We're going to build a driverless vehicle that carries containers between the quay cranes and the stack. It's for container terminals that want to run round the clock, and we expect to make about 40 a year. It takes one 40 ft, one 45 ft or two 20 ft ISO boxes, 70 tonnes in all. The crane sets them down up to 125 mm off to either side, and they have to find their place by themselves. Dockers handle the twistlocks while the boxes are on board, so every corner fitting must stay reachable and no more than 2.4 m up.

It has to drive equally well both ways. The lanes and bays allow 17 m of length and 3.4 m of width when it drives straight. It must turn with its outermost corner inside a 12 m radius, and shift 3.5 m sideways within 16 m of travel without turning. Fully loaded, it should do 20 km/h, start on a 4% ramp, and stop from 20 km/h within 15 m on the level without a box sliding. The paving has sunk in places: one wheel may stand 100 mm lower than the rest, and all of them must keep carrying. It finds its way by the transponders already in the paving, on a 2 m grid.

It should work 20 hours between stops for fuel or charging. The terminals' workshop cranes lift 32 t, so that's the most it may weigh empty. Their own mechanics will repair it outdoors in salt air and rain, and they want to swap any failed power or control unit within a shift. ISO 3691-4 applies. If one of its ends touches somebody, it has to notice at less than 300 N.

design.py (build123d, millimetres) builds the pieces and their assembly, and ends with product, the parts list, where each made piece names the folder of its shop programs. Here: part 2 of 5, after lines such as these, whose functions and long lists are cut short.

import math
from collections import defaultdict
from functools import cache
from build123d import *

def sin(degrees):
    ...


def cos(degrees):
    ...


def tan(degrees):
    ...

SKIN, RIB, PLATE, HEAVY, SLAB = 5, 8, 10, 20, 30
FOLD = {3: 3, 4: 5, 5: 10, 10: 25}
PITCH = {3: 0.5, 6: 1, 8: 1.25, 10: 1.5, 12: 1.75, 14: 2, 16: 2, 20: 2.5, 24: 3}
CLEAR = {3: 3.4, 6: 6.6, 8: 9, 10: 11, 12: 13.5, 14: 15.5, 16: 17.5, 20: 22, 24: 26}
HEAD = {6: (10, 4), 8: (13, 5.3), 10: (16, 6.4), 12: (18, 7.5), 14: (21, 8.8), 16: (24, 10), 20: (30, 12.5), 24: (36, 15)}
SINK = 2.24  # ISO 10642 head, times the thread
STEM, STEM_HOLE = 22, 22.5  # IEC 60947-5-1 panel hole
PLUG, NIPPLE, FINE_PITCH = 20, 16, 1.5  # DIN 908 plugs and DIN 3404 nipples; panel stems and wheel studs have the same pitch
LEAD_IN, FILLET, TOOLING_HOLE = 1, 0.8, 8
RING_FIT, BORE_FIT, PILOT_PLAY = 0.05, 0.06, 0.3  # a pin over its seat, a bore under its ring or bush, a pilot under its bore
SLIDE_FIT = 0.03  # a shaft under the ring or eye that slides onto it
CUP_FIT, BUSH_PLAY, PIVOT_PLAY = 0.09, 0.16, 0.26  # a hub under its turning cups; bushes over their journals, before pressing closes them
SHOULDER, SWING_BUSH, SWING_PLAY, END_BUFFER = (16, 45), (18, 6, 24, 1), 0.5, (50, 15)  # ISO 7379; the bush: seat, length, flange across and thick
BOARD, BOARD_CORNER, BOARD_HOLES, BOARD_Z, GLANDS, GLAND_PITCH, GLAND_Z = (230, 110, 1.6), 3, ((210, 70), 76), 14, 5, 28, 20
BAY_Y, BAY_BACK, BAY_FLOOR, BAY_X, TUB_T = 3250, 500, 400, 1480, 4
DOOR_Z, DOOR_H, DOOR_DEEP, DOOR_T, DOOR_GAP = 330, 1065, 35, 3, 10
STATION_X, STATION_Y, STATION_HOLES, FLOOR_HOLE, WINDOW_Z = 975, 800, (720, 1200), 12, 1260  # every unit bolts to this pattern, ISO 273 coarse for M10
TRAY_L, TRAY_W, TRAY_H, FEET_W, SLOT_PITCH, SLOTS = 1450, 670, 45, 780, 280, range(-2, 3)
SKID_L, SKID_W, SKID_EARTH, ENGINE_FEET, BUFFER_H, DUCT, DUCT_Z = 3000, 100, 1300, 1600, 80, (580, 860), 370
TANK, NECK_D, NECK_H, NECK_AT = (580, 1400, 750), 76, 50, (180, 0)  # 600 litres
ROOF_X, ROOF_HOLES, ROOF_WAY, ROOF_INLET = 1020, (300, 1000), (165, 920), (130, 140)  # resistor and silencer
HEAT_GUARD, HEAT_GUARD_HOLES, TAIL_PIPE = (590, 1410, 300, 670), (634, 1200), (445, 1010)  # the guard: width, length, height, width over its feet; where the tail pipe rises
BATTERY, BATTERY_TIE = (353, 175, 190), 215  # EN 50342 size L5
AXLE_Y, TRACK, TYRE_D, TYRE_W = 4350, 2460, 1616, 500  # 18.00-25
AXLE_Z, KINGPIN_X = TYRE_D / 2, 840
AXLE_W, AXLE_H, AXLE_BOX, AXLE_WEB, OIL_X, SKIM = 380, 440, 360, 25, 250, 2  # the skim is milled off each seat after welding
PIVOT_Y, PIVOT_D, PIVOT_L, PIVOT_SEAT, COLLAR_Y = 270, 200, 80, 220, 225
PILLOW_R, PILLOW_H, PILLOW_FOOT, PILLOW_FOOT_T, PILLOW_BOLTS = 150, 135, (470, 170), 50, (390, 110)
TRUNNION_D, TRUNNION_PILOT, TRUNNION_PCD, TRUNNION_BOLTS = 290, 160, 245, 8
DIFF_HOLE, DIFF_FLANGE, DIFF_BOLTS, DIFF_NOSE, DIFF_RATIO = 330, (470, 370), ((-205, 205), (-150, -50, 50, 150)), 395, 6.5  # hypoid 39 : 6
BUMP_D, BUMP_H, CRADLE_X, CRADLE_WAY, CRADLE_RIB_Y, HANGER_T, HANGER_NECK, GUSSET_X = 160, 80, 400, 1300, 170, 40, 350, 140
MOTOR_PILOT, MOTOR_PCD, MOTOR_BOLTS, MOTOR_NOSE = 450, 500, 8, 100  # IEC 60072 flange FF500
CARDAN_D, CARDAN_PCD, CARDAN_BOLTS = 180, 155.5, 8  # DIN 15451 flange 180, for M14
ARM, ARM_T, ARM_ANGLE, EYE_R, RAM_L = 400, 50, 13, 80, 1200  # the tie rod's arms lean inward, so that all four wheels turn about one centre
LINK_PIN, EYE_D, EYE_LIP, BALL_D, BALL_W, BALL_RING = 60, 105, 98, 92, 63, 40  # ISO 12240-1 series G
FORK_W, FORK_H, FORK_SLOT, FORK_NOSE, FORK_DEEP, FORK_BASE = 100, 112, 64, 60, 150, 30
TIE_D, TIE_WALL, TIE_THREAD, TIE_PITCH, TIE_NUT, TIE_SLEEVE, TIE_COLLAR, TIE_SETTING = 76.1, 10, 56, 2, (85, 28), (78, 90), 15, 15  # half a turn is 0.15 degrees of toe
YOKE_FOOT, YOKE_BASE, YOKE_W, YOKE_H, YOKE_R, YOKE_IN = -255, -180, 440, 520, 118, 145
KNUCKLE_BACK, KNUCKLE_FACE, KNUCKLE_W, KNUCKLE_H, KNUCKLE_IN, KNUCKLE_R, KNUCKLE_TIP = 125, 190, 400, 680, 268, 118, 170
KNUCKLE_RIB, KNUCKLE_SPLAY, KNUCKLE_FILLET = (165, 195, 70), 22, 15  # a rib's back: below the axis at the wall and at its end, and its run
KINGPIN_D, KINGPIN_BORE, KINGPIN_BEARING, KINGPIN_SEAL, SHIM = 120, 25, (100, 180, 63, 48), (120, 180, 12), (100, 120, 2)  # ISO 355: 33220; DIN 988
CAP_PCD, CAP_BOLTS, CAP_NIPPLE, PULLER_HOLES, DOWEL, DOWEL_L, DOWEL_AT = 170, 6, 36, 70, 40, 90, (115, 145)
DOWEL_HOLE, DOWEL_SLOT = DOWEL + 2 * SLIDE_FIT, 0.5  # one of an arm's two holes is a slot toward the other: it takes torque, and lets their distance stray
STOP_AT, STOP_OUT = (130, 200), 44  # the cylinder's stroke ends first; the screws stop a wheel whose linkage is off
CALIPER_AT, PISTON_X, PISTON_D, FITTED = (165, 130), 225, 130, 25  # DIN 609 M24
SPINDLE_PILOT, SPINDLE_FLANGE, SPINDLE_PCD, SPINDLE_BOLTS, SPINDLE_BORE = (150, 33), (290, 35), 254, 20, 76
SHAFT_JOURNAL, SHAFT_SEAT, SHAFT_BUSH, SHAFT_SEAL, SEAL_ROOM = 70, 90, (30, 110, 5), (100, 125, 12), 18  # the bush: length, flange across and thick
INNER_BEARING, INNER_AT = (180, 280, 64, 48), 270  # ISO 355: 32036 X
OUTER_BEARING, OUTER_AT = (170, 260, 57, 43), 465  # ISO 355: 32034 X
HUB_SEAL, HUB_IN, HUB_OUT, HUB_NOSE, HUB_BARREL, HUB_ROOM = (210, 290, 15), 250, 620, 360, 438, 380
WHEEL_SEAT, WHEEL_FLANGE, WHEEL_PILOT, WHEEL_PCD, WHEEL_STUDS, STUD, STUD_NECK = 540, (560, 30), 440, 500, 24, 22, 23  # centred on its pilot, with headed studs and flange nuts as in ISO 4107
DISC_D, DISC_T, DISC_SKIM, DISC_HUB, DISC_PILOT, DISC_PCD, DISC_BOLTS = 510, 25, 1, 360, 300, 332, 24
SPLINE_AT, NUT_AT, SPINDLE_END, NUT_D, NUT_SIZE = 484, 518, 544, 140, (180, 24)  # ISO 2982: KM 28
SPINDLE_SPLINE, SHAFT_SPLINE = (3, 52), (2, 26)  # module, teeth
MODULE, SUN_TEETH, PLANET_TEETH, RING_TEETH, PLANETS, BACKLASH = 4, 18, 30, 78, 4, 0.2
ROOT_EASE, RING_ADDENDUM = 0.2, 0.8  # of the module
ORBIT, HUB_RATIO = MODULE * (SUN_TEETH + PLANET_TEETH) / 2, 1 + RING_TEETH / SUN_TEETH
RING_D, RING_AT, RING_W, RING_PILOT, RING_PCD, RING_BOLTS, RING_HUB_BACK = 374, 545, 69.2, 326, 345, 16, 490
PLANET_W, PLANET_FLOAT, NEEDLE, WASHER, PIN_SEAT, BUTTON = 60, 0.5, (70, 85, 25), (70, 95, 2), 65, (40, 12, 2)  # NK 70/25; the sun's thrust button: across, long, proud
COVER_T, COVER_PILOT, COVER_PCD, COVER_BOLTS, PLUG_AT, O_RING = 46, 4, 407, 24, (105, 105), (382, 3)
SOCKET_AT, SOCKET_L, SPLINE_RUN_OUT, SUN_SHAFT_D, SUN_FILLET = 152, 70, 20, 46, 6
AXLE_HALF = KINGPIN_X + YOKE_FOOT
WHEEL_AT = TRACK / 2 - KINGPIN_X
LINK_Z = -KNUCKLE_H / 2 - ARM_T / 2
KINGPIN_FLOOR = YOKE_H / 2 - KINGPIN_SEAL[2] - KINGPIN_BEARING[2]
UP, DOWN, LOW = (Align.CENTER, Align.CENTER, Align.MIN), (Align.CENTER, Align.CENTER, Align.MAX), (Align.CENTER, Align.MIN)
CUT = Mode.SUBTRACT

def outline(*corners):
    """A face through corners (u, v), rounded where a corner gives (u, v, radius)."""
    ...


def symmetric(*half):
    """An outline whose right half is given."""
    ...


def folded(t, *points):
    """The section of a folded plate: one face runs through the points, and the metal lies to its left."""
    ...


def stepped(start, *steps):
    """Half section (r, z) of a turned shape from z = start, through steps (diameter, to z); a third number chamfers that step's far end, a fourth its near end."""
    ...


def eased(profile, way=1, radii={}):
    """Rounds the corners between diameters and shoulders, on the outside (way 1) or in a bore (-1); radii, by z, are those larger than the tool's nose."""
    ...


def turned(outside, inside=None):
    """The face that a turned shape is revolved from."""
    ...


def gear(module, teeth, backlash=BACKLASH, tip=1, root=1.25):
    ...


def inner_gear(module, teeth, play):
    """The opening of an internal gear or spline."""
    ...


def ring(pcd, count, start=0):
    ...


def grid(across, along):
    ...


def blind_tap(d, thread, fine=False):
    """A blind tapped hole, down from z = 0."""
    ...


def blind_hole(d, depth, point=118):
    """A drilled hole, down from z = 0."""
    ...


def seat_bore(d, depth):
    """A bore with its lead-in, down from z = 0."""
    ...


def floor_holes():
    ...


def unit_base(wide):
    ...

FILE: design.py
@cache
def make_battery_frame():
    with BuildPart() as piece:
        with BuildSketch():
            add(unit_base(BATTERY_TIE + 40))
            RectangleRounded(BATTERY[0] + 1, BATTERY[1] + 1, RIB, mode=CUT)
            with Locations(grid(0, BATTERY_TIE)):
                Circle(10 / 2, mode=CUT)
        extrude(amount=HEAVY)
    return piece.part


@cache
def make_battery_bar():
    with BuildPart() as piece:
        with BuildSketch():
            RectangleRounded(40, BATTERY_TIE + 40, PLATE)
            with Locations(grid(0, BATTERY_TIE)):
                Circle(CLEAR[10] / 2, mode=CUT)
        extrude(amount=HEAVY)
    return piece.part


@cache
def make_skid_rail():
    with BuildPart() as piece:
        with BuildSketch():
            RectangleRounded(SKID_W, SKID_L, PLATE)
            with Locations([(0, y) for x, y in floor_holes() if x > 0] + [(0, SKID_EARTH)]):
                Circle(10 / 2, mode=CUT)
            with Locations(grid(0, ENGINE_FEET)):
                Circle(16 / 2, mode=CUT)
        extrude(amount=HEAVY)
    return piece.part


def heat_guard(*notches):
    """A slotted hood over a hot unit. Notches (x, end, width, top) let it drop over pipes and leads."""
    wide, long, high, feet = HEAT_GUARD
    relief, half = FOLD[DOOR_T] + 2 * DOOR_T, [(feet / 2, DOOR_T), (wide / 2, DOOR_T), (wide / 2, high)]
    with BuildPart() as piece:
        with BuildSketch(Plane.XZ):
            add(folded(DOOR_T, *half, *[(-x, z) for x, z in reversed(half)]))
        extrude(amount=long / 2 - relief, both=True)
        with BuildSketch(Plane.YZ):
            add(folded(DOOR_T, (long / 2, SKIN), (long / 2, high), (-long / 2, high), (-long / 2, SKIN)))
        extrude(amount=wide / 2 - relief, both=True)
        with BuildSketch(Plane.XY.offset(high)):
            with GridLocations(280, 24, 2, 54):
                SlotOverall(250, 8)  # ISO 13857: what is hot stands over 20 behind them
        extrude(amount=-HEAVY, mode=CUT)
        with BuildSketch(Plane.YZ):
            with Locations((0, high / 2)), GridLocations(24, 0, 54, 1):
                SlotOverall(200, 8, rotation=90)
        extrude(amount=wide, both=True, mode=CUT)
        for x, end, gap, top in notches:
            with Locations((x, end * long / 2, 0)):
                Box(gap, 2 * HEAVY, 2 * top, mode=CUT)
        with Locations(grid(*HEAT_GUARD_HOLES)):
            Hole(CLEAR[10] / 2)
    return piece.part


@cache
def make_brake_resistor_guard():
    return heat_guard((-ROOF_INLET[0], -1, 50, 165))


@cache
def make_silencer_guard():
    return heat_guard((ROOF_INLET[0], -1, 100, 195), (140, 1, 150, 200))


# ---------------------------------------------------------------- Fuel tank
SUCTION_AT = (-150, -550)


@cache
def make_tank_floor():
    wide, long, high = TANK
    with BuildPart() as piece:
        with BuildSketch(Plane.XZ):
            add(folded(TUB_T, (-wide / 2 + TUB_T, 0), (wide / 2, 0), (wide / 2, high - TUB_T)))
        extrude(amount=long / 2, both=True)
    return piece.part


@cache
def make_tank_roof():
    wide, long, high = TANK
    with BuildPart() as piece:
        with BuildSketch(Plane.XZ):
            add(folded(TUB_T, (wide / 2, high), (-wide / 2, high), (-wide / 2, 0)))
        extrude(amount=long / 2, both=True)
        with Locations((*NECK_AT, high)):
            Hole(NECK_BORE / 2, HEAVY)
        with Locations((*SUCTION_AT, high)):
            Hole(SLAB / 2, HEAVY)
    return piece.part


@cache
def make_tank_boss():
    with BuildPart() as piece:
        Cylinder(SLAB, HEAVY, align=UP)
        Hole(STEM / 2)
    return piece.part


@cache
def make_tank_end():
    with BuildPart() as piece:
        with BuildSketch(Plane.XZ):
            RectangleRounded(TANK[0], TANK[2], TUB_T, align=LOW)
        extrude(amount=TUB_T / 2, both=True)
    return piece.part


@cache
def make_tank_baffle():
    with BuildPart() as piece:
        with BuildSketch(Plane.XZ) as sketch:
            Rectangle(TANK[0] - 2 * TUB_T, TANK[2] - 2 * TUB_T, align=LOW)
            chamfer(sketch.vertices(), 70)
            with Locations((0, TANK[2] / 2)):
                Circle(90, mode=CUT)
        extrude(amount=TUB_T / 2, both=True)
    return piece.part


@cache
def make_tank_foot():
    with BuildPart() as piece:
        with BuildSketch():
            RectangleRounded(FEET_W, 80, PLATE)
            with Locations(grid(STATION_HOLES[0], 0)):
                Circle(10 / 2, mode=CUT)
        extrude(amount=PLATE)
    return piece.part


NECK_BORE, NECK_THREAD = 64, 22


def filler_neck_profile():
    return stepped(0, (NECK_D, NECK_H, 1.5)), stepped(0, (NECK_BORE, NECK_H))


@cache
def make_filler_neck():
    with BuildPart() as piece:
        revolve(turned(*filler_neck_profile()))
    return piece.part


# ---------------------------------------------------------------- Axle beam and pivots
WEB_DEPTH, AXLE_INSIDE = AXLE_H - 2 * HEAVY, AXLE_BOX + 2 * SKIM - 2 * AXLE_WEB
RAM_X, TIE_X = KINGPIN_X - RAM_L, KINGPIN_X - ARM * sin(ARM_ANGLE)
ANCHOR_RIB_Y, ANCHOR_RIB_L, ANCHOR_L, ANCHOR_SKEW = 160, 460, 380, 100  # the skew leaves room for the tie rod's arm at full lock
DIFF_SEAT, TRUNNION_SEAT, SEAT_CORNER, SPIGOT_PLAY = (480, 380), 300, 10, 0.1


def diff_holes():
    return [(x, z) for x in DIFF_BOLTS[0] for z in DIFF_BOLTS[1]]


@cache
def make_axle_top():
    with BuildPart() as piece:
        with BuildSketch():
            Rectangle(2 * AXLE_HALF, AXLE_W)
            with Locations((OIL_X, 0)):
                Circle(PLUG / 2, mode=CUT)  # oil filler and breather
        extrude(amount=HEAVY)
    return piece.part


@cache
def make_axle_bottom():
    with BuildPart() as piece:
        with BuildSketch():
            Rectangle(2 * AXLE_HALF, AXLE_W)
            with Locations((OIL_X, 0)):
                Circle(PLUG / 2, mode=CUT)  # oil drain
        extrude(amount=HEAVY)
    return piece.part


@cache
def make_axle_diaphragm():
    """Stands in the beam under each saddle or bump stop; the half shaft passes its middle, and the oil its corners."""
    with BuildPart() as piece:
        with BuildSketch(Plane.YZ) as sketch:
            Rectangle(AXLE_INSIDE, WEB_DEPTH)
            chamfer(sketch.vertices(), 25)
            Circle(60, mode=CUT)
        extrude(amount=HEAVY / 2, both=True)
    return piece.part


@cache
def web_plate(opening):
    """A web before it is machined; its seat will be z = 0."""
    with BuildPart() as piece:
        with BuildSketch(Plane.XY.offset(SKIM)):
            Rectangle(2 * AXLE_HALF, WEB_DEPTH)
            Circle(opening / 2, mode=CUT)
        extrude(amount=-AXLE_WEB)
    return piece.part


@cache
def make_differential_web():
    with BuildPart() as piece:
        add(web_plate(DIFF_HOLE))
        with BuildSketch():
            RectangleRounded(*DIFF_SEAT, SEAT_CORNER)
        extrude(amount=SKIM, mode=CUT)
        with Locations(diff_holes()):
            Hole(20 / 2)
    return piece.part


@cache
def make_trunnion_web():
    with BuildPart() as piece:
        add(web_plate(TRUNNION_PILOT))
        Cylinder(TRUNNION_SEAT / 2, SKIM, align=UP, mode=CUT)
        with Locations(ring(TRUNNION_PCD, TRUNNION_BOLTS)):
            Hole(16 / 2)
    return piece.part


@cache
def make_axle_cover():
    """Closes the fixed axle where the rocking one has its trunnion."""
    with BuildPart() as piece:
        Cylinder(TRUNNION_D / 2, HEAVY, align=UP)
        with Locations(ring(TRUNNION_PCD, TRUNNION_BOLTS)):
            Hole(CLEAR[16] / 2)
    return piece.part


COLLAR_T, TRUNNION_SINK = COLLAR_Y - AXLE_BOX / 2, (26, 18)


def trunnion_profile():
    return stepped(-15, (TRUNNION_PILOT - SPIGOT_PLAY, 0, 0, LEAD_IN), (TRUNNION_D, COLLAR_T, LEAD_IN, LEAD_IN), (PIVOT_D, COLLAR_T + PIVOT_L + PLATE, 3))


@cache
def make_trunnion():
    with BuildPart() as piece:
        revolve(turned(eased(trunnion_profile())))
        with BuildSketch(Plane.XY.offset(COLLAR_T)):
            with Locations(ring(TRUNNION_PCD, TRUNNION_BOLTS)):
                Circle(TRUNNION_SINK[0] / 2)
        extrude(amount=-TRUNNION_SINK[1], mode=CUT)
        with Locations(ring(TRUNNION_PCD, TRUNNION_BOLTS)):
            Hole(CLEAR[16] / 2)
    return piece.part


PILLOW_CLAMPS, PIVOT_GREASE = ring(PILLOW_R + PIVOT_SEAT / 2 + 4, 4, 45), Pos(0, -PILLOW_R, PIVOT_L / 2) * Rot(90, 0, 0)


def pillow_outline():
    return symmetric((PILLOW_R, -PILLOW_R, PILLOW_R), (PILLOW_R, PILLOW_H))


@cache
def make_pillow_block():
    with BuildPart() as piece:
        with BuildSketch():
            add(pillow_outline())
            with Locations(PILLOW_CLAMPS):
                Circle(TOOLING_HOLE / 2, mode=CUT)  # hold it for boring
        extrude(amount=PIVOT_L)
        with Locations(Rot(180, 0, 0)):
            add(seat_bore(PIVOT_SEAT, PIVOT_L), mode=CUT)
        with Locations(PIVOT_GREASE):
            Cylinder(NIPPLE / 2, PILLOW_R, align=DOWN, mode=CUT)
    return piece.part


def bush_profile(bore, seat, length, flange=None, play=BUSH_PLAY):
    """A pressed bush from z = 0 up; its flange lies below z = 0."""
    low = -flange[1] if flange else 0
    outside = stepped(low, (flange[0], 0), (seat + BORE_FIT, length, LEAD_IN)) if flange else stepped(0, (seat + BORE_FIT, length, LEAD_IN, LEAD_IN))
    return outside, stepped(low, (bore + play, length, -LEAD_IN / 2, -LEAD_IN / 2))


def pivot_bush_profile():
    return bush_profile(PIVOT_D, PIVOT_SEAT, PIVOT_L, (PIVOT_SEAT + 25, PIVOT_Y - PIVOT_L / 2 - COLLAR_Y - 0.5), PIVOT_PLAY)


def shaft_bush_profile():
    return bush_profile(SHAFT_JOURNAL, SHAFT_SEAT, SHAFT_BUSH[0], SHAFT_BUSH[1:])


@cache
def make_pivot_bush():
    with BuildPart() as piece:
        revolve(turned(*pivot_bush_profile()))
        with Locations(PIVOT_GREASE):
            Cylinder(CLEAR[10] / 2, PILLOW_R, align=DOWN, mode=CUT)  # the nipple's tip keeps it from turning
    return piece.part


@cache
def make_shaft_bush():
    with BuildPart() as piece:
        revolve(turned(*shaft_bush_profile()))
    return piece.part


# ---------------------------------------------------------------- Steering
DRAFT = 1.5
YOKE_RELIEF, MAGNET_ROD, ROD_DEPTH, MAGNET_GAP, MAGNET_H = (160, 2), 16, 20, 3, 8  # the gap opens as the wheel takes load


def yoke_ear():
    """Seen along the kingpin: drafted through the foot, then tapering to a round tip."""
    half = YOKE_W / 2
    narrow = half - (YOKE_BASE - YOKE_FOOT) * tan(DRAFT)
    turn = math.degrees(math.atan2(-YOKE_BASE, narrow) - math.acos(YOKE_R / math.hypot(YOKE_BASE, narrow)))
    x, s = YOKE_R * cos(turn), -YOKE_R * sin(turn)
    corners = [Vector(x, s), Vector(narrow, YOKE_BASE), Vector(half, YOKE_FOOT), Vector(-half, YOKE_FOOT), Vector(-narrow, YOKE_BASE), Vector(-x, s)]
    return Face(Wire([*(Edge.make_line(a, b) for a, b in zip(corners, corners[1:])), Edge.make_three_point_arc(corners[-1], (0, YOKE_R), corners[0])]))


YOKE_CLAMPS, EAR_CLAMPS = [(x, y) for x in (-205, 205) for y in (-80, 0, 80)], [(x, -140) for x in (-150, 0, 150)] + [(x, -50) for x in (-120, 120)]


@cache
def yoke_casting(height=YOKE_H):
    tip = YOKE_R + PLATE
    with BuildPart() as piece:
        extrude(Plane.XZ * yoke_ear(), amount=height / 2, both=True)
        with BuildSketch(Plane.YZ):
            add(symmetric((YOKE_IN + (tip - YOKE_BASE) * tan(DRAFT), tip), (YOKE_IN, YOKE_BASE, HEAVY)))
        extrude(amount=YOKE_W, both=True, mode=CUT)
    return piece.part


def kingpin_planes(height):
    """The top and the bottom face of a yoke or knuckle; x runs along the wheel's axis."""
    return [Plane((0, way * height / 2, 0), x_dir=(0, 0, 1), z_dir=(0, way, 0)) for way in (1, -1)]


@cache
def make_axle_yoke():
    seat = YOKE_H / 2 - KINGPIN_FLOOR
    with BuildPart() as piece:
        add(yoke_casting())
        with Locations(YOKE_CLAMPS), Locations(Plane.XY.offset(YOKE_BASE)):
            Hole(TOOLING_HOLE / 2)  # these hold it for milling, and lie outside the beam and its oil
        with Locations(Plane.XZ), Locations(EAR_CLAMPS):
            Hole(CLEAR[8] / 2)
        with Locations(Plane.XY.offset(YOKE_BASE)):
            add(seat_bore(SHAFT_SEAL[1], SEAL_ROOM), mode=CUT)
        with Locations(Plane.XY.offset(YOKE_BASE - SEAL_ROOM)):
            add(seat_bore(SHAFT_SEAT, YOKE_BASE - SEAL_ROOM - YOKE_FOOT), mode=CUT)
        for plane in kingpin_planes(YOKE_H):
            with Locations(plane):
                add(seat_bore(KINGPIN_BEARING[1] - BORE_FIT, seat), mode=CUT)
                Cylinder(YOKE_RELIEF[0] / 2, seat + YOKE_RELIEF[1], align=DOWN, mode=CUT)
                add(blind_hole(MAGNET_ROD - SLIDE_FIT, seat + YOKE_RELIEF[1] + ROD_DEPTH, 140), mode=CUT)  # blind, so that the grease stays in
    return piece.part


@cache
def knuckle_casting(height=KNUCKLE_H, face=KNUCKLE_FACE):
    """Two ribs tie the lower ear, which bears the wheel's load, to the wall; their faces are splayed for the yoke's swing."""
    back, (foot, crest, run) = KNUCKLE_W / 2 - (KNUCKLE_FACE - KNUCKLE_BACK) * tan(DRAFT), KNUCKLE_RIB
    ear = (KNUCKLE_IN + KNUCKLE_W * tan(DRAFT), KNUCKLE_BACK - KNUCKLE_W), (KNUCKLE_IN, KNUCKLE_BACK, KNUCKLE_FILLET)
    with BuildPart(mode=Mode.PRIVATE) as swing:
        for angle, mode in ((0, Mode.ADD), (KNUCKLE_SPLAY, Mode.INTERSECT), (-KNUCKLE_SPLAY, Mode.INTERSECT)):
            with BuildSketch(Plane.YZ.rotated((0, angle, 0))):
                add(symmetric(*ear))
            extrude(amount=KNUCKLE_W, both=True, mode=mode)
    with BuildPart() as piece:
        with BuildSketch(Plane.XZ):
            add(symmetric((back + (face - KNUCKLE_BACK) * tan(DRAFT), face), (back, KNUCKLE_BACK), (KNUCKLE_TIP / 2, -KNUCKLE_R, SLAB)))
        extrude(amount=height / 2, both=True)
        with BuildSketch(Plane.YZ):
            add(outline(*ear, (-foot, KNUCKLE_BACK, KNUCKLE_FILLET), (-crest, KNUCKLE_BACK - run), (-crest, KNUCKLE_BACK - KNUCKLE_W)))
        extrude(amount=KNUCKLE_W, both=True, mode=CUT)
        add(swing.part, mode=CUT)
        with Locations((0, 0, KNUCKLE_BACK)):
            Cone(KNUCKLE_EYE[0] / 2, KNUCKLE_EYE[1] / 2, face - KNUCKLE_BACK, align=UP, mode=CUT)
            with Locations(grid(2 * PISTON_X, 0)):
                Cone(PISTON_D / 2 + 9, PISTON_D / 2 + 7, face - KNUCKLE_BACK, align=UP, mode=CUT)  # room for the caliper
    return piece.part


CAP_THREAD, DOWEL_DEPTH, KNUCKLE_EYE, PULLER_THREAD = 35, 45, (142, 138), 30


def dowel_holes():
    return [(DOWEL_AT[0], y) for _, y in grid(0, 2 * DOWEL_AT[1])]


def stop_holes():
    return [(x, STOP_AT[1]) for x, _ in grid(2 * STOP_AT[0], 0)]


def pickup_hole(side):
    """The speed pickup looks at the heads of the disc's bolts."""
    return side * DISC_PCD / 2 * cos(30), DISC_PCD / 2 * sin(30)


@cache
def make_knuckle():
    wall, ear = KNUCKLE_FACE - KNUCKLE_BACK, (KNUCKLE_H - YOKE_H) / 2
    with BuildPart() as piece:
        add(knuckle_casting())
        with Locations(Plane.XY.offset(KNUCKLE_FACE)):
            add(seat_bore(SPINDLE_PILOT[0], SPINDLE_PILOT[1] + 2), mode=CUT)
            with Locations(ring(SPINDLE_PCD, SPINDLE_BOLTS) + stop_holes()):
                Hole(20 / 2, wall)
            with Locations(grid(2 * CALIPER_AT[0], 2 * CALIPER_AT[1])):
                Hole(FITTED / 2, wall)
            with Locations(pickup_hole(-1), pickup_hole(1)):
                Hole(STEM / 2, wall)
        for plane in kingpin_planes(KNUCKLE_H):
            with Locations(plane):
                add(seat_bore(KINGPIN_D, ear), mode=CUT)
                with Locations(ring(CAP_PCD, CAP_BOLTS)):
                    Hole(20 / 2, CAP_THREAD)
                    Hole((20 - PITCH[20]) / 2, ear)
        with Locations(kingpin_planes(KNUCKLE_H)[1]), Locations(dowel_holes()):
            add(seat_bore(DOWEL - RING_FIT, DOWEL_DEPTH), mode=CUT)
    return piece.part


def kingpin_profile():
    """Pressed into the knuckle only: its journal slides into the cone, so that the press never loads the rollers."""
    shoulder = KINGPIN_BEARING[2] - 2
    end = shoulder + KNUCKLE_H / 2 - KINGPIN_FLOOR - KINGPIN_BEARING[2] - SHIM[2]
    return stepped(0, (KINGPIN_BEARING[0] - SLIDE_FIT, shoulder, 0, LEAD_IN), (KINGPIN_D + RING_FIT, end, LEAD_IN, LEAD_IN)), stepped(0, (KINGPIN_BORE, end))


@cache
def make_kingpin():
    outside, inside = kingpin_profile()
    with BuildPart() as piece:
        revolve(turned(eased(outside), inside))
        with Locations(Plane.XY.offset(outside[-1][1])), Locations(grid(0, PULLER_HOLES)):
            add(blind_tap(16, PULLER_THREAD), mode=CUT)  # for the puller
    return piece.part


@cache
def make_kingpin_cap():
    with BuildPart() as piece:
        with BuildSketch():
            Circle(KNUCKLE_R)
            Circle(PLUG / 2, mode=CUT)
            with Locations((CAP_NIPPLE, 0)):
                Circle(NIPPLE / 2, mode=CUT)
            with Locations(ring(CAP_PCD, CAP_BOLTS)):
                Circle(CLEAR[20] / 2, mode=CUT)
        extrude(amount=HEAVY)
    return piece.part


ROD_FOOT, ROD_TOP, MAGNET_THREAD = KINGPIN_FLOOR - YOKE_RELIEF[1] - ROD_DEPTH + 2, KNUCKLE_H / 2 - MAGNET_GAP - MAGNET_H, 16


@cache
def make_magnet_rod():
    """Stands in the yoke, free in the kingpin's bore, and holds the magnet under the angle sensor."""
    with BuildPart() as piece:
        Cylinder(MAGNET_ROD / 2, ROD_TOP - ROD_FOOT, align=DOWN)
        add(blind_tap(8, MAGNET_THREAD + 4), mode=CUT)
    return piece.part


def eye_seat():
    """A spherical bearing's seat and the lip that it is pressed against, down from z = 0."""
    return Solid.revolve(turned(stepped(0, (EYE_D - BORE_FIT, -(ARM_T + BALL_RING) / 2, 0, -LEAD_IN), (EYE_LIP, -ARM_T))), 360, Axis.Z)


# An arm's x runs outward along the wheel's axis and its z downward; its eyes are given by their angles from y.
SINGLE_EYES, DOUBLE_EYES, ARM_FRONT, ARM_ROOT = (180 - ARM_ANGLE,), (ARM_ANGLE, 180), 160, 195


def on_arm(angle, across=0, along=ARM):
    return across * cos(angle) - along * sin(angle), across * sin(angle) + along * cos(angle)


def arm_tip(angle):
    return [(*on_arm(angle, across, ARM + EYE_R), EYE_R - SKIN) for across in (EYE_R, -EYE_R)]


def arm_clamps(eyes):
    """The two at the kingpin lie between the bolts, where the knuckle's face shuts them off from the grease."""
    return grid(0, CAP_PCD) + [on_arm(angle, 0, along) for angle in eyes for along in (200, 300)]


def arm_plate(eyes, *corners):
    hole, slot = dowel_holes()
    with BuildPart() as piece:
        with BuildSketch():
            add(outline(*corners))
            Circle(NIPPLE / 2, mode=CUT)
            with Locations(arm_clamps(eyes)):
                Circle(TOOLING_HOLE / 2, mode=CUT)  # hold it for boring
            with Locations(ring(CAP_PCD, CAP_BOLTS)):
                Circle(CLEAR[20] / 2, mode=CUT)
        extrude(amount=ARM_T)
        with Locations([on_arm(angle) for angle in eyes]), Locations(Rot(180, 0, 0)):
            add(eye_seat(), mode=CUT)
        with BuildSketch():
            with Locations(hole):
                Circle(DOWEL_HOLE / 2)
            with Locations(slot):
                SlotCenterToCenter(DOWEL_SLOT, DOWEL_HOLE, rotation=90)
        extrude(amount=ARM_T, mode=CUT)
        chamfer(piece.edges(Select.LAST).group_by(Axis.Z)[0], LEAD_IN)
    return piece.part


@cache
def make_steering_arm():
    return arm_plate(SINGLE_EYES, (ARM_FRONT, -ARM_ROOT, 100), (ARM_FRONT, ARM_ROOT, 45), (EYE_R, ARM_ROOT, 45), (-KNUCKLE_R, KNUCKLE_TIP / 2, SLAB), *arm_tip(*SINGLE_EYES))


@cache
def make_double_arm():
    """Takes the tie rod at one end and the cylinder at the other."""
    tie, ram = DOUBLE_EYES
    return arm_plate(DOUBLE_EYES, (ARM_FRONT, -ARM_ROOT, 100), (ARM_FRONT, ARM_ROOT, 100), *arm_tip(tie), (-KNUCKLE_R, -KNUCKLE_TIP / 2, 100), (-EYE_R, -ARM / 2, 150), *arm_tip(ram))


ANCHOR_CLAMPS = [(x, y) for x in (-30, 30) for y in (95, 200)]


@cache
def make_ram_anchor():
    half = [(EYE_R, -EYE_R, EYE_R), (EYE_R, 70, 40), (ANCHOR_L / 2, ARM - ANCHOR_RIB_Y - SLAB)]
    with BuildPart() as piece:
        with BuildSketch():
            add(outline(*half, *[(x - ANCHOR_SKEW, ARM + ANCHOR_RIB_Y + 15, PLATE) for x in (ANCHOR_L / 2, -ANCHOR_L / 2)], *[(-c[0], *c[1:]) for c in reversed(half)]))
            with Locations(ANCHOR_CLAMPS):
                Circle(TOOLING_HOLE / 2, mode=CUT)  # hold it for boring
            with Locations((-ANCHOR_SKEW / 2, ARM)):
                RectangleRounded(160, 160, 50, mode=CUT)
        extrude(amount=ARM_T)
        with Locations((0, 0, ARM_T)):
            add(eye_seat(), mode=CUT)
    return piece.part


@cache
def make_anchor_rib():
    """Its upper edge ends clear of the yoke's weld."""
    half, end, high = ANCHOR_L / 2 - HEAVY, HEAVY - AXLE_HALF - RAM_X, -LINK_Z - (AXLE_H + ARM_T) / 2
    with BuildPart() as piece:
        with BuildSketch(Plane.XZ):
            add(outline((-half, 0), (half, 0), (end + ANCHOR_RIB_L, high), (end, high)))
        extrude(amount=HEAVY / 2, both=True)
    return piece.part


FORK_L = FORK_DEEP + FORK_BASE


def fork_section():
    half = [(-FORK_L, FORK_H / 2, SKIN), (FORK_NOSE, FORK_H / 2, PLATE), (FORK_NOSE, FORK_SLOT / 2), (-FORK_DEEP, FORK_SLOT / 2, PLATE)]
    return Plane.XZ * outline(*half, *[(c[0], -c[1], *c[2:]) for c in reversed(half)])


@cache
def make_tie_rod_fork():
    with BuildPart() as piece:
        extrude(fork_section(), amount=FORK_W / 2, both=True)
        with Locations(Plane.XY.offset(FORK_H / 2)):
            add(seat_bore(LINK_PIN, FORK_H), mode=CUT)
    return piece.part


SLEEVE_AT = TIE_COLLAR + TIE_SETTING + TIE_NUT[1]  # from the base of the fork that is set
TIE_STUD_L, TIE_RELIEF = SLEEVE_AT + TIE_SLEEVE[1] - PLATE, (TIE_THREAD - 3, TIE_COLLAR + SKIN)
TIE_L = 2 * (TIE_X - FORK_L) - SLEEVE_AT - TIE_SLEEVE[1]


@cache
def make_tie_rod_tube():
    with BuildPart() as piece:
        Cylinder(TIE_D / 2, TIE_L)
        Hole(TIE_D / 2 - TIE_WALL)
        with Locations(Plane.XZ.offset(TIE_D / 2)):
            Hole(3, 2 * TIE_WALL)  # vent
    return piece.part


def tie_rod_sleeve_profile():
    return stepped(0, (*TIE_SLEEVE, 3, LEAD_IN)), stepped(0, (TIE_THREAD, TIE_SLEEVE[1]))


@cache
def make_tie_rod_sleeve():
    with BuildPart() as piece:
        revolve(turned(*tie_rod_sleeve_profile()))
    return piece.part


def tie_rod_stud_profile():
    return stepped(0, (TIE_SLEEVE[0], TIE_COLLAR, LEAD_IN, 3), TIE_RELIEF, (TIE_THREAD, TIE_STUD_L, 1.5))


@cache
def make_tie_rod_stud():
    with BuildPart() as piece:
        revolve(turned(tie_rod_stud_profile()))
    return piece.part


LINK_THREAD, NIPPLE_THREAD, GREASE_WAY = 26, 14, (8, FORK_H / 2 + PLATE + 2)


def link_pin_profile():
    return stepped(0, (LINK_PIN - SLIDE_FIT, FORK_H, 0, LEAD_IN), (LINK_PIN + HEAVY, FORK_H + PLATE, LEAD_IN))


@cache
def make_link_pin():
    with BuildPart() as piece:
        revolve(turned(eased(link_pin_profile())))
        with Locations(Rot(180, 0, 0)):
            add(blind_tap(16, LINK_THREAD), mode=CUT)
        with Locations((0, 0, FORK_H + PLATE)):
            add(blind_tap(NIPPLE, NIPPLE_THREAD, fine=True), mode=CUT)
            add(blind_hole(*GREASE_WAY), mode=CUT)
        with Locations(Pos(0, 0, FORK_H / 2) * Rot(90, 0, 0)):
            Hole(6 / 2)  # grease to the bearing
    return piece.part


@cache
def make_link_pin_cap():
    with BuildPart() as piece:
        Cylinder((LINK_PIN + HEAVY) / 2, RIB, align=UP)
        Hole(CLEAR[16] / 2)
    return piece.part


# ---------------------------------------------------------------- Wheel end. z runs outward along the wheel's axis from the kingpin.
SPINDLE_IN, SPINDLE_FRONT = KNUCKLE_FACE - SPINDLE_PILOT[1], KNUCKLE_FACE + SPINDLE_FLANGE[1]
SPINDLE_NECK, SPINDLE_RADII, BUSH_AT = 144, {SPINDLE_FRONT: 6, INNER_AT: 3}, SPINDLE_IN + SEAL_ROOM
SPLINE_D, SPLINE_END, RELIEF_D = SPINDLE_SPLINE[0] * (SPINDLE_SPLINE[1] + 2), NUT_AT - 6, NUT_D - 3


def spindle_profile():
    """Both cones slide on, so that the nut sets their play and the hub comes off whole."""
    outside = stepped(SPINDLE_IN, (SPINDLE_PILOT[0] - 0.05, KNUCKLE_FACE, 0, LEAD_IN), (SPINDLE_FLANGE[0], SPINDLE_FRONT, LEAD_IN, LEAD_IN), (HUB_SEAL[0], INNER_AT, 2),
                      (INNER_BEARING[0] - SLIDE_FIT, INNER_AT + INNER_BEARING[2] + PLATE, SKIN))[:-1]
    outside += stepped(OUTER_AT - OUTER_BEARING[2] - PLATE, (OUTER_BEARING[0] - SLIDE_FIT, OUTER_AT - 2, LEAD_IN), (SPINDLE_NECK, SPLINE_AT), (SPLINE_D, SPLINE_END),
                       (RELIEF_D, NUT_AT - 1), (NUT_D, SPINDLE_END, 1.5))
    return outside, stepped(SPINDLE_IN, (SHAFT_SEAL[1], BUSH_AT, 0, -LEAD_IN), (SHAFT_SEAT, BUSH_AT + SHAFT_BUSH[0] + 2, 0, -LEAD_IN), (SPINDLE_BORE, SPINDLE_END))


@cache
def make_spindle():
    outside, inside = spindle_profile()
    with BuildPart() as piece:
        revolve(turned(eased(outside, radii=SPINDLE_RADII), inside))
        with BuildSketch(Plane.XY.offset(SPLINE_AT)):
            Circle(SPLINE_D)
            add(gear(*SPINDLE_SPLINE, 0.04), mode=CUT)
        extrude(amount=SPLINE_END - SPLINE_AT, mode=CUT)
        with Locations(Plane.XY.offset(KNUCKLE_FACE)), Locations(ring(SPINDLE_PCD, SPINDLE_BOLTS)):
            Hole(CLEAR[20] / 2)
    return piece.part


DISC_THREAD, COVER_THREAD, DISC_LIP = 24, 24, 4
PILOT_L, HUB_CORE, HUB_WAIST, HUB_INSIDE, HUB_LIP = 22, 244, 400, RING_D + PLATE, 18


def hub_profile():
    back, cup, other_cup = WHEEL_SEAT - WHEEL_FLANGE[1], INNER_AT + INNER_BEARING[2], OUTER_AT - OUTER_BEARING[2]
    barrel, rim = HUB_BARREL / 2, WHEEL_FLANGE[0] / 2
    outside = [(DISC_PILOT / 2, HUB_IN - DISC_LIP), (DISC_PILOT / 2, HUB_IN), (HUB_NOSE / 2, HUB_IN), (HUB_NOSE / 2 + (HUB_WAIST - HUB_IN) * tan(DRAFT), HUB_WAIST, 40),
               (barrel - 2, OUTER_AT - 15, 30), (barrel, back, 12), (rim, back), (rim + WHEEL_FLANGE[1] * tan(DRAFT), WHEEL_SEAT),
               *stepped(WHEEL_SEAT, (WHEEL_PILOT - 0.2, WHEEL_SEAT + PILOT_L, LEAD_IN / 2), (HUB_BARREL, HUB_OUT, LEAD_IN))]
    inside = stepped(HUB_IN - DISC_LIP, (HUB_SEAL[1], INNER_AT - 3, 0, -LEAD_IN), (INNER_BEARING[1] - CUP_FIT, cup, 0, -LEAD_IN), (HUB_CORE, other_cup), (OUTER_BEARING[1] - CUP_FIT, OUTER_AT, -LEAD_IN))
    inside += [(HUB_INSIDE / 2, OUTER_AT, 20), (HUB_INSIDE / 2, HUB_OUT - HUB_LIP - (HUB_INSIDE - HUB_ROOM) / 2), *stepped(HUB_OUT - HUB_LIP, (HUB_ROOM, HUB_OUT, -LEAD_IN / 2))]
    return outside, inside


@cache
def make_hub():
    with BuildPart() as piece:
        revolve(turned(*hub_profile()))
        with Locations(Plane.XY.offset(HUB_OUT)), Locations(ring(COVER_PCD, COVER_BOLTS)):
            add(blind_tap(12, COVER_THREAD), mode=CUT)
        with Locations(Pos(0, 0, HUB_IN) * Rot(180, 0, 0)), Locations(ring(DISC_PCD, DISC_BOLTS)):
            add(blind_tap(12, DISC_THREAD), mode=CUT)
        with Locations(Plane.XY.offset(WHEEL_SEAT)), Locations(ring(WHEEL_PCD, WHEEL_STUDS)):
            Hole(STUD_NECK / 2)
    return piece.part


def disc_face():
    with BuildSketch(mode=Mode.PRIVATE) as sketch:
        Circle(DISC_D / 2)
        Circle(DISC_PILOT / 2 + 0.2, mode=CUT)
    return sketch.sketch


@cache
def make_brake_disc():
    with BuildPart() as piece:
        extrude(disc_face(), amount=DISC_T)
        with BuildSketch(Plane.XY, Plane.XY.offset(DISC_T)):
            Circle(DISC_D)
            Circle(DISC_HUB / 2, mode=CUT)
        extrude(amount=DISC_SKIM, both=True, mode=CUT)
        with Locations(ring(DISC_PCD, DISC_BOLTS)):
            Hole(CLEAR[12] / 2)
    return piece.part


RING_HUB_BOSS, RING_HUB_BORE, RING_HUB_ROOM, RING_THREAD = OUTER_BEARING[0] + 28, SPINDLE_SPLINE[0] * (SPINDLE_SPLINE[1] - 2) - 0.4, 300, 30
OIL_WAYS, OIL_WAY_D, RING_TIPS = ring(250, 6), 20, MODULE * (RING_TEETH - 2 * RING_ADDENDUM)


def ring_hub_profile():
    outside = stepped(OUTER_AT, (RING_HUB_BOSS, RING_HUB_BACK, 0, LEAD_IN), (RING_D, RING_AT, LEAD_IN, LEAD_IN), (RING_PILOT - PILOT_PLAY, RING_AT + 3, LEAD_IN / 2))
    return outside, stepped(OUTER_AT, (OUTER_BEARING[0] + 2, SPLINE_AT - 2), (RING_HUB_BORE, NUT_AT), (RING_HUB_ROOM, RING_AT + 3))


@cache
def make_ring_hub():
    with BuildPart() as piece:
        revolve(turned(*ring_hub_profile()))
        extrude(Pos(0, 0, OUTER_AT) * inner_gear(*SPINDLE_SPLINE, 0.04), amount=NUT_AT - OUTER_AT, dir=(0, 0, 1), mode=CUT)
        with Locations(Plane.XY.offset(RING_AT)):
            with Locations(ring(RING_PCD, RING_BOLTS)):
                Hole(CLEAR[12] / 2)
            with Locations(OIL_WAYS):
                Hole(OIL_WAY_D / 2)
    return piece.part


def ring_gear_profile():
    return stepped(0, (RING_D, RING_W, 0, LEAD_IN)), stepped(0, (RING_PILOT, SKIN, 0, -LEAD_IN / 2), (RING_TIPS, RING_W))

@cache
def make_ring_gear():
    with BuildPart() as piece:
        revolve(turned(*ring_gear_profile()))
        extrude(inner_gear(MODULE, RING_TEETH, BACKLASH), amount=RING_W, dir=(0, 0, 1), mode=CUT)
        with Locations(ring(RING_PCD, RING_BOLTS)):
            Hole(12 / 2, RING_THREAD)
            Hole((12 - PITCH[12]) / 2)
    return piece.part


def planet_profile():
    return stepped(0, (MODULE * (PLANET_TEETH + 2), PLANET_W)), stepped(0, (NEEDLE[1] - BORE_FIT, PLANET_W, -LEAD_IN / 2, -LEAD_IN / 2))


@cache
def make_planet():
    with BuildPart() as piece:
        revolve(turned(*planet_profile()))
        with BuildSketch():
            Circle(MODULE * PLANET_TEETH)
            add(gear(MODULE, PLANET_TEETH), mode=CUT)
        extrude(amount=PLANET_W, mode=CUT)
    return piece.part


COVER_IN, PIN_RACE = HUB_OUT - COVER_PILOT, PLANET_W + PLANET_FLOAT + 2 * WASHER[2]
PLANET_AT = COVER_IN - (PIN_RACE + PLANET_W) / 2


def planet_pin_profile():
    return stepped(-6, (WASHER[1], 0, 0, LEAD_IN), (NEEDLE[0] - SLIDE_FIT, PIN_RACE), (PIN_SEAT + CUP_FIT, PIN_RACE + COVER_PILOT + COVER_T, LEAD_IN))


@cache
def make_planet_pin():
    with BuildPart() as piece:
        revolve(turned(eased(planet_pin_profile())))
    return piece.part


SUN_AT, SUN_END = COVER_IN - PIN_RACE - SOCKET_AT, COVER_IN - BUTTON[2] - 0.5 - SOCKET_AT
SUN_RADII = {SUN_AT: SUN_FILLET}


def sun_shaft_profile():
    return stepped(0, (SHAFT_SPLINE[0] * (SHAFT_SPLINE[1] + 2), SOCKET_L, 0, LEAD_IN)) + stepped(SOCKET_L + SPLINE_RUN_OUT, (SUN_SHAFT_D, SUN_AT), (MODULE * (SUN_TEETH + 2), SUN_END))


@cache
def make_sun_shaft():
    with BuildPart() as piece:
        revolve(turned(eased(sun_shaft_profile(), radii=SUN_RADII)))
        for teeth, start, end in ((gear(*SHAFT_SPLINE, 0.04, tip=1.1), 0, SOCKET_L + SPLINE_RUN_OUT), (gear(MODULE, SUN_TEETH, tip=1.1), SUN_AT, SUN_END)):
            with BuildSketch(Plane.XY.offset(start)):
                Circle(MODULE * SUN_TEETH)
                add(teeth, mode=CUT)
            extrude(amount=end - start, mode=CUT)
    return piece.part


def sun_button_profile():
    return stepped(-BUTTON[2], (BUTTON[0] + BORE_FIT, BUTTON[1] - BUTTON[2], LEAD_IN, LEAD_IN))


@cache
def make_sun_button():
    with BuildPart() as piece:
        revolve(turned(sun_button_profile()))
    return piece.part


GROOVE = (O_RING[0], O_RING[0] + 8.4, 2.4)


@cache
def make_planet_carrier():
    with BuildPart() as piece:
        revolve(turned(stepped(-COVER_PILOT, (HUB_ROOM - PILOT_PLAY, 0, 0, LEAD_IN / 2), (HUB_BARREL, COVER_T, 2))))
        with BuildSketch():
            Circle(GROOVE[1] / 2)
            Circle(GROOVE[0] / 2, mode=CUT)
        extrude(amount=GROOVE[2], mode=CUT)
        with Locations(ring(COVER_PCD, COVER_BOLTS)):
            Hole(CLEAR[12] / 2)
        with Locations(Pos(0, 0, -COVER_PILOT) * Rot(180, 0, 0)):
            add(seat_bore(BUTTON[0], BUTTON[1] - BUTTON[2]), mode=CUT)
            with Locations(ring(2 * ORBIT, PLANETS)):
                add(seat_bore(PIN_SEAT, COVER_PILOT + COVER_T), mode=CUT)
        with Locations(PLUG_AT):
            Hole(PLUG / 2)  # oil level plug
    return piece.part


def board_posts():
    return [post for across in BOARD_HOLES[0] for post in grid(across, BOARD_HOLES[1])]


@cache
def make_nose_board():
    with BuildPart() as piece:
        with BuildSketch():
            RectangleRounded(*BOARD[:2], BOARD_CORNER)
            with Locations(board_posts()):
                Circle(3.2 / 2, mode=CUT)
        extrude(amount=BOARD[2])
    return piece.part


# ---------------------------------------------------------------- Standard parts
@cache
def make_bolt(d, length):
    flats, high = HEAD[d]
    with BuildPart() as piece:
        with BuildSketch():
            RegularPolygon(flats / 2, 6, major_radius=False)
        extrude(amount=high)
        Cylinder(d / 2, length, align=DOWN)
    return piece.part


@cache
def make_fitted_bolt():
    with BuildPart() as piece:
        add(make_bolt(24, 95))
        Cylinder(FITTED / 2, KNUCKLE_FACE - KNUCKLE_BACK - 2, align=DOWN)
    return piece.part


@cache
def make_cap_screw(d, length):
    with BuildPart() as piece:
        revolve(turned(stepped(-length, (d, 0), ({6: 10, 12: 18, 16: 24, 20: 30}[d], d))))
        with BuildSketch(Plane.XY.offset(d)):
            RegularPolygon({6: 5, 12: 10, 16: 14, 20: 17}[d] / 2, 6, major_radius=False)
        extrude(amount=-d / 2, mode=CUT)
    return piece.part


@cache
def make_sunk_screw(d, length):
    with BuildPart() as piece:
        revolve(turned([(d / 2, -length), (d / 2, -(SINK - 1) * d / 2), (SINK * d / 2, 0)]))
        with BuildSketch():
            RegularPolygon(0.3 * d, 6, major_radius=False)
        extrude(amount=-0.4 * d, mode=CUT)
    return piece.part


@cache
def make_board_screw():
    with BuildPart() as piece:
        revolve(turned(stepped(-8, (3, 0), (5.6, 2.4, 1.2))))
    return piece.part


@cache
def make_nut(d, flats, high):
    with BuildPart() as piece:
        with BuildSketch():
            RegularPolygon(flats / 2, 6, major_radius=False)
            Circle(d / 2, mode=CUT)
        extrude(amount=high)
    return piece.part


STUD_L, WHEEL_NUT_H = 85, 27


@cache
def make_wheel_stud():
    """Its head lies below z = 0; its knurled neck is pressed into the hub."""
    with BuildPart() as piece:
        revolve(turned(stepped(-PLATE, (32, 0, 0, 2), (STUD_NECK + BORE_FIT, WHEEL_FLANGE[1] - 2), (STUD, STUD_L, 1.5))))
    return piece.part


@cache
def make_wheel_nut():
    with BuildPart() as piece:
        add(make_nut(STUD, 32, WHEEL_NUT_H))
        Cylinder(46 / 2, 7, align=UP)
        Hole(STUD / 2)
    return piece.part


@cache
def make_shoulder_screw():
    """Its shoulder seats on z = 0."""
    with BuildPart() as piece:
        revolve(turned(stepped(-18, (12, 0), SHOULDER, (24, SHOULDER[1] + 11, LEAD_IN))))
        with BuildSketch(Plane.XY.offset(SHOULDER[1] + 11)):
            RegularPolygon(8 / 2, 6, major_radius=False)
        extrude(amount=-6, mode=CUT)
    return piece.part


@cache
def make_swing_bush():
    with BuildPart() as piece:
        revolve(turned(stepped(-SWING_BUSH[3], (SWING_BUSH[2], 0), (SWING_BUSH[0] + BORE_FIT, SWING_BUSH[1], 0.5)), stepped(-SWING_BUSH[3], (SHOULDER[0] + 0.08, SWING_BUSH[1]))))
    return piece.part


@cache
def make_link_ring():
    """Outer ring of a spherical plain bearing."""
    with BuildPart() as piece:
        revolve(turned(stepped(-BALL_RING / 2, (EYE_D, BALL_RING / 2, LEAD_IN, LEAD_IN))))
        Sphere(BALL_D / 2 + 0.05, mode=CUT)
    return piece.part


@cache
def make_link_ball():
    with BuildPart() as piece:
        Sphere(BALL_D / 2)
        Box(BALL_D + 1, BALL_D + 1, BALL_W, mode=Mode.INTERSECT)
        Hole(LINK_PIN / 2)
    return piece.part


@cache
def make_thrust_washer():
    with BuildPart() as piece:
        revolve(turned(stepped(0, WASHER[1:]), stepped(0, (WASHER[0] + 0.3, WASHER[2], -0.7, -0.7))))
    return piece.part


@cache
def make_dowel():
    with BuildPart() as piece:
        revolve(turned(stepped(0, (DOWEL, DOWEL_L, 2, 2))))
    return piece.part


@cache
def make_sleeve(bore, outside, length):
    """Lip seals and needle bearings."""
    with BuildPart() as piece:
        revolve(turned(stepped(0, (outside, length, 0.5, 0.5)), stepped(0, (bore, length))))
    return piece.part


@cache
def make_cover_ring():
    with BuildPart() as piece:
        Torus((O_RING[0] + O_RING[1]) / 2, O_RING[1] / 2)
    return piece.part


def race(bore, outside, width, cup, z):
    return outside / 2 - 0.12 * (outside - bore) + (z - cup / 2) * tan(15)


@cache
def make_cup(*size):
    """Outer ring of a taper roller bearing; its back is z = 0."""
    cup = size[3]
    with BuildPart() as piece:
        revolve(turned(stepped(0, (size[1], cup, 0, 1.5)), [(race(*size, 0), 0), (race(*size, cup), cup)]))
    return piece.part


@cache
def make_cone(*size):
    """Inner ring with its rollers; its back is z = width."""
    bore, outside, width, cup = size
    with BuildPart() as piece:
        revolve(turned([(race(*size, 1) - 0.05, 1), (race(*size, cup) - 0.05, cup), (bore / 2 + 13, cup + 4), (bore / 2 + 13, width)], stepped(1, (bore, width, -3.5, -1))))
    return piece.part


@cache
def make_spindle_nut():
    with BuildPart() as piece:
        revolve(turned(stepped(0, (*NUT_SIZE, 3)), stepped(0, (NUT_D, NUT_SIZE[1]))))
        with PolarLocations(NUT_SIZE[0] / 2, 4):
            Box(12, 14, 2 * NUT_SIZE[1], mode=CUT)
    return piece.part


@cache
def make_plug(d, length):
    """DIN 908 screw plug."""
    with BuildPart() as piece:
        revolve(turned(stepped(-length, (d, 0), (d + 6, 4))))
        with BuildSketch(Plane.XY.offset(4)):
            RegularPolygon(d / 4, 6, major_radius=False)
        extrude(amount=-7, mode=CUT)
    return piece.part


@cache
def make_shim():
    with BuildPart() as piece:
        Cylinder(SHIM[1] / 2 - 0.1, SHIM[2], align=DOWN)
        Hole(SHIM[0] / 2)
    return piece.part


@cache
def make_grease_nipple(length=10, *tip):
    with BuildPart() as piece:
        revolve(turned(stepped(-length, *tip, (NIPPLE, 0), (20, 6), (8, 10), (16, 13))))
    return piece.part


@cache
def make_gland():
    with BuildPart() as piece:
        revolve(turned(stepped(-8, (16, 0), (21, 3.5), (15.2, 5.5), (21.2, 25, 3)), stepped(-8, (10, 25))))
    return piece.part


@cache
def make_buffer():
    with BuildPart() as piece:
        revolve(turned([(8, -HEAVY), (8, 0), (50, 0), (50, 4), (44, BUFFER_H / 2, 200), (50, BUFFER_H - 4), (50, BUFFER_H), (8, BUFFER_H), (8, BUFFER_H - 24)]))
    return piece.part


@cache
def make_bumper_buffer():
    with BuildPart() as piece:
        revolve(turned(stepped(-HEAVY, (10, 0), END_BUFFER)))
    return piece.part


@cache
def make_bump_stop():
    with BuildPart() as piece:
        Cylinder(BUMP_D / 2, BUMP_H, align=DOWN)
        Cylinder(20 / 2, 30, align=DOWN, mode=CUT)
    return piece.part


# ---------------------------------------------------------------- Bought units of the axles
BEAD_R, RIM_HALF, RIM_LIP, RIM_T = 317.5, 165, 63, 14  # rim 25 x 13.00/2.5


@cache
def make_tyre():
    r, half = TYRE_D / 2, TYRE_W / 2
    wall = [(BEAD_R, RIM_HALF), (BEAD_R + RIM_LIP + 2, RIM_HALF, 20), (500, half, 250), (690, half, 300), (r, half - 35, 55)]
    air = [(BEAD_R, RIM_HALF - 45), (BEAD_R + RIM_LIP + 15, RIM_HALF - 40), (520, half - 32, 150), (r - 75, half - 45, 110)]
    with BuildPart() as piece:
        revolve(Plane.XZ * outline(*wall, *[(c[0], -c[1], *c[2:]) for c in wall[::-1] + air], *air[::-1]))
        with Locations([(0, 0, z) for z in (-110, 0, 110)]):
            add(make_sleeve(TYRE_D - 50, TYRE_D + 10, 22).moved(Pos(0, 0, -11)), mode=CUT)
        with Locations((0, 0, half), Pos(0, 0, -half) * Rot(0, 0, 9)), PolarLocations(r, 20):
            Box(90, 45, 190, mode=CUT)
    return piece.part


@cache
def make_rim():
    seat, inner, edge = WHEEL_SEAT - WHEEL_AT, BEAD_R - RIM_T, RIM_HALF + 22
    lip = [(BEAD_R, RIM_HALF), (BEAD_R + RIM_LIP, RIM_HALF), (BEAD_R + RIM_LIP, edge), (inner, edge)]
    disc = [(inner, seat + HEAVY), (WHEEL_PILOT / 2, seat + HEAVY), (WHEEL_PILOT / 2, seat), (inner, seat)]
    with BuildPart() as piece:
        revolve(Plane.XZ * outline(*lip, *disc, *[(r, -z) for r, z in lip[::-1]]))
        with Locations(ring(WHEEL_PCD, WHEEL_STUDS)):
            Hole(26 / 2)
    return piece.part


CALIPER_PORTS, CALIPER_THREAD = [(PISTON_X + x, 0, KNUCKLE_FACE - 100) for x in (-PLATE, PLATE)], 33


@cache
def make_caliper():
    with BuildPart() as piece:
        with BuildSketch(Plane.XY.offset(KNUCKLE_FACE)):
            Circle(295)
            Circle(DISC_HUB / 2 + 7, mode=CUT)
            with Locations((120, 0)):
                Rectangle(200, 320, align=(Align.MIN, Align.CENTER), mode=Mode.INTERSECT)
        extrude(amount=112)
        with Locations((0, 0, HUB_IN - DISC_T + DISC_SKIM - 0.5)):
            Cylinder(DISC_D / 2 + 4, DISC_T - 2 * DISC_SKIM + 1, align=UP, mode=CUT)
        with Locations((PISTON_X, 0, KNUCKLE_FACE)):
            Cylinder(PISTON_D / 2, KNUCKLE_FACE - CALIPER_PORTS[0][2], align=DOWN)
        with Locations((CALIPER_AT[0], 0, KNUCKLE_FACE)), Locations(grid(0, 2 * CALIPER_AT[1])):
            Cylinder(24 / 2, CALIPER_THREAD, align=UP, mode=CUT)
    return piece.part


JOINT_BALL, JOINT_BELL, JOINT_LIP, SIDE_GEAR = 100, 140, 18, (25, 60, 120)


@cache
def make_joint_bell():
    """The outer race of the half shaft's universal joint, centred on the kingpin; the sun shaft is splined into its stem."""
    r, shoulder = JOINT_BELL / 2, BUSH_AT - SHAFT_BUSH[2] - 0.5
    with BuildPart() as piece:
        revolve(turned([(r - 6, -JOINT_LIP), (r, 6 - JOINT_LIP), (r, 55, 40)] + stepped(90, (SHAFT_SEAL[0], shoulder), (SHAFT_JOURNAL, SOCKET_AT + SOCKET_L + 4, 2))))
        Sphere(JOINT_BALL / 2 + 0.3, mode=CUT)
        extrude(Pos(0, 0, SOCKET_AT - 0.5) * inner_gear(*SHAFT_SPLINE, 0.04), amount=2 * SOCKET_L, dir=(0, 0, 1), mode=CUT)
    return piece.part


@cache
def make_half_shaft():
    shoulder, end = YOKE_BASE - SEAL_ROOM + SHAFT_BUSH[2] + 0.5, SIDE_GEAR[0] - KINGPIN_X
    with BuildPart() as piece:
        revolve(turned(stepped(end + SOCKET_L, (SUN_SHAFT_D, end + 130), (50, YOKE_FOOT - PLATE), (SHAFT_JOURNAL, shoulder, 0, 2), (SHAFT_SEAL[0], shoulder + HEAVY, 3), (46, 0))))
        Sphere(JOINT_BALL / 2)
        extrude(Pos(0, 0, end) * gear(*SHAFT_SPLINE, 0.04), amount=SIDE_GEAR[2] - SIDE_GEAR[0], dir=(0, 0, 1))
    return piece.part


CASE_R, CASE_HALF, CASE_JOURNAL, PINION_D, CROWN = 82, 85, 96, 60, (100, 148)
CARDAN_HOLES = ring(CARDAN_PCD, CARDAN_BOLTS, 22.5)


@cache
def make_differential_housing():
    """z runs from the axle's middle toward the motor."""
    face = AXLE_BOX / 2
    with BuildPart() as piece:
        with BuildSketch(Plane.XY.offset(face)):
            RectangleRounded(*DIFF_FLANGE, 30)
            with Locations(diff_holes()):
                Circle(CLEAR[20] / 2, mode=CUT)
        extrude(amount=25)
        revolve(turned(stepped(face - 18, (DIFF_HOLE - SPIGOT_PLAY, face, 0, LEAD_IN), (260, COLLAR_Y), (PIVOT_D, COLLAR_Y + PIVOT_L + PLATE, 3), (170, DIFF_NOSE - 24, 10))))
        for x in (CASE_HALF + 0.5, -CASE_HALF - 30.5):
            with BuildSketch(Plane.YZ.offset(x)):
                Circle(70)
                Rectangle(140, face - 18, align=LOW)
                Circle(CASE_JOURNAL / 2 + 0.03, mode=CUT)
            extrude(amount=30)
        with Locations((0, 0, face - 18)):
            Cylinder(PINION_D / 2 + 0.03, DIFF_NOSE, align=UP, mode=CUT)
    return piece.part


@cache
def make_pinion():
    with BuildPart() as piece:
        revolve(turned([(z / DIFF_RATIO, z) for z in (CROWN[0], CROWN[1] + 2)] + stepped(CROWN[1] + 2, (80, AXLE_BOX / 2 - 18.2), (PINION_D, DIFF_NOSE - 23.8), (CARDAN_D, DIFF_NOSE))))
        with Locations(Plane.XY.offset(DIFF_NOSE)), Locations(CARDAN_HOLES):
            Hole(14 / 2, 24)
    return piece.part


@cache
def make_crown_wheel():
    """The crown wheel on its differential case; z is the axle's axis."""
    teeth = [(CROWN[1], -70), *[(r, -r / DIFF_RATIO - 0.5) for r in reversed(CROWN)], (CASE_R, -30)]
    journal = CASE_HALF + 30
    with BuildPart() as piece:
        revolve(turned(stepped(-journal, (CASE_JOURNAL, -CASE_HALF), (2 * CASE_R, -70)) + teeth + [(CASE_R, CASE_HALF, 30)] + stepped(CASE_HALF, (CASE_JOURNAL, journal)),
                       stepped(-journal, (72.1, -SIDE_GEAR[1] - 0.2), (130, SIDE_GEAR[1] + 0.2), (72.1, journal))))
    return piece.part


@cache
def make_side_gear():
    with BuildPart() as piece:
        revolve(turned([(38, SIDE_GEAR[0]), (60, 45), (60, SIDE_GEAR[1])] + stepped(SIDE_GEAR[1], (72, SIDE_GEAR[2]))))
        extrude(inner_gear(*SHAFT_SPLINE, 0.04), amount=SIDE_GEAR[2], dir=(0, 0, 1), mode=CUT)
    return piece.part


CARDAN_L = AXLE_Y - BAY_Y + HEAVY / 2 - MOTOR_NOSE - DIFF_NOSE


@cache
def make_cardan_shaft():
    half = [(CARDAN_D / 2, 0), (CARDAN_D / 2, 12), (45, 12), (58, 45), (58, 70), (35, 72), (35, 80), (58, 82), (58, 115), (45, 140)]
    with BuildPart() as piece:
        revolve(turned(half + [(45, 300), (36, 305), (36, CARDAN_L - 140)] + [(r, CARDAN_L - z) for r, z in reversed(half)]))
        with Locations(CARDAN_HOLES):
            Hole(CLEAR[14] / 2)
    return piece.part


MOTOR_L, MOTOR_D, MOTOR_SHAFT, MOTOR_PLUG, ENCODER_PLUG = 800, 440, 80, (0, 340, -620), (0, 0, -1000)


@cache
def make_motor_stator():
    """Its flange face is z = 0, its body lies below."""
    with BuildPart() as piece:
        revolve(turned(stepped(-MOTOR_L, (MOTOR_D, -24, 0, 25), (550, 0), (MOTOR_PILOT, 6, LEAD_IN))))
        with Locations((0, 0, -MOTOR_L / 2)), PolarLocations(MOTOR_D / 2, 16, 11.25):
            Box(44, 10, MOTOR_L - 200)
        with Locations((0, MOTOR_D / 2 + 55, MOTOR_PLUG[2])):
            Box(220, 130, 220)
        with Locations((0, 0, -MOTOR_L)):
            Cylinder(165, 130, align=DOWN)  # holding brake
        with Locations(ENCODER_PLUG):
            Cylinder(55, -ENCODER_PLUG[2] - MOTOR_L, align=UP)
        revolve(turned(stepped(-MOTOR_L + 20, (MOTOR_SHAFT + 0.06, -MOTOR_L + 80), (272, -80), (MOTOR_SHAFT + 0.06, 6))), mode=CUT)
        with Locations(ring(MOTOR_PCD, MOTOR_BOLTS, 22.5)):
            Hole(16 / 2, 24)
    return piece.part


@cache
def make_motor_rotor():
    with BuildPart() as piece:
        revolve(turned(stepped(-MOTOR_L + 20.2, (MOTOR_SHAFT, -MOTOR_L + 150), (270, -150), (100, -80.2), (MOTOR_SHAFT, 20), (110, MOTOR_NOSE - 24), (CARDAN_D, MOTOR_NOSE))))
        with Locations(Plane.XY.offset(MOTOR_NOSE)), Locations(CARDAN_HOLES):
            Hole(14 / 2, 24)
    return piece.part


RAM_BORE, RAM_ROD, RAM_TUBE, RAM_STROKE, RAM_PISTON, RAM_PORTS = 140, 70, 166, (-212, 258), 60, (240, 300)
RAM_FLOOR, RAM_VALVE = FORK_L + SKIN, RAM_TUBE / 2 + 58
RAM_END = RAM_FLOOR + RAM_PISTON + RAM_STROKE[1] - RAM_STROKE[0] + 45


def clevis(way):
    """A cylinder's fork about its pin; its shank lies toward way along x."""
    with BuildPart(mode=Mode.PRIVATE) as piece:
        with BuildSketch():
            Circle(FORK_NOSE)
            with Locations((way * FORK_L / 2, 0)):
                Rectangle(FORK_L, FORK_W)
        extrude(amount=FORK_H / 2, both=True)
        with Locations((0, 0, FORK_H / 2)):
            add(seat_bore(LINK_PIN, FORK_H), mode=CUT)
        Box(2 * FORK_DEEP, 2 * FORK_W, FORK_SLOT, mode=CUT)
    return piece.part


@cache
def make_ram_barrel():
    tube, gland = RAM_TUBE / 2, RAM_ROD / 2 + 0.04
    with BuildPart() as piece:
        add(clevis(1))
        revolve(outline((FORK_DEEP + SKIN, 0), (FORK_DEEP + SKIN, tube), (RAM_END, tube), (RAM_END, gland), (RAM_END - 45, gland), (RAM_END - 45, RAM_BORE / 2), (RAM_FLOOR, RAM_BORE / 2), (RAM_FLOOR, 0)), Axis.X)
        with Locations((sum(RAM_PORTS) / 2, RAM_VALVE, 0)):
            Box(130, 66, 70, align=(Align.CENTER, Align.MAX, Align.CENTER))  # load-holding and relief valves
        with Locations(((RAM_END + RAM_PORTS[1]) / 2 - 20, tube + SKIN, 0)):
            Cylinder(11, RAM_END - RAM_PORTS[1] - 40, rotation=(0, 90, 0))
    return piece.part
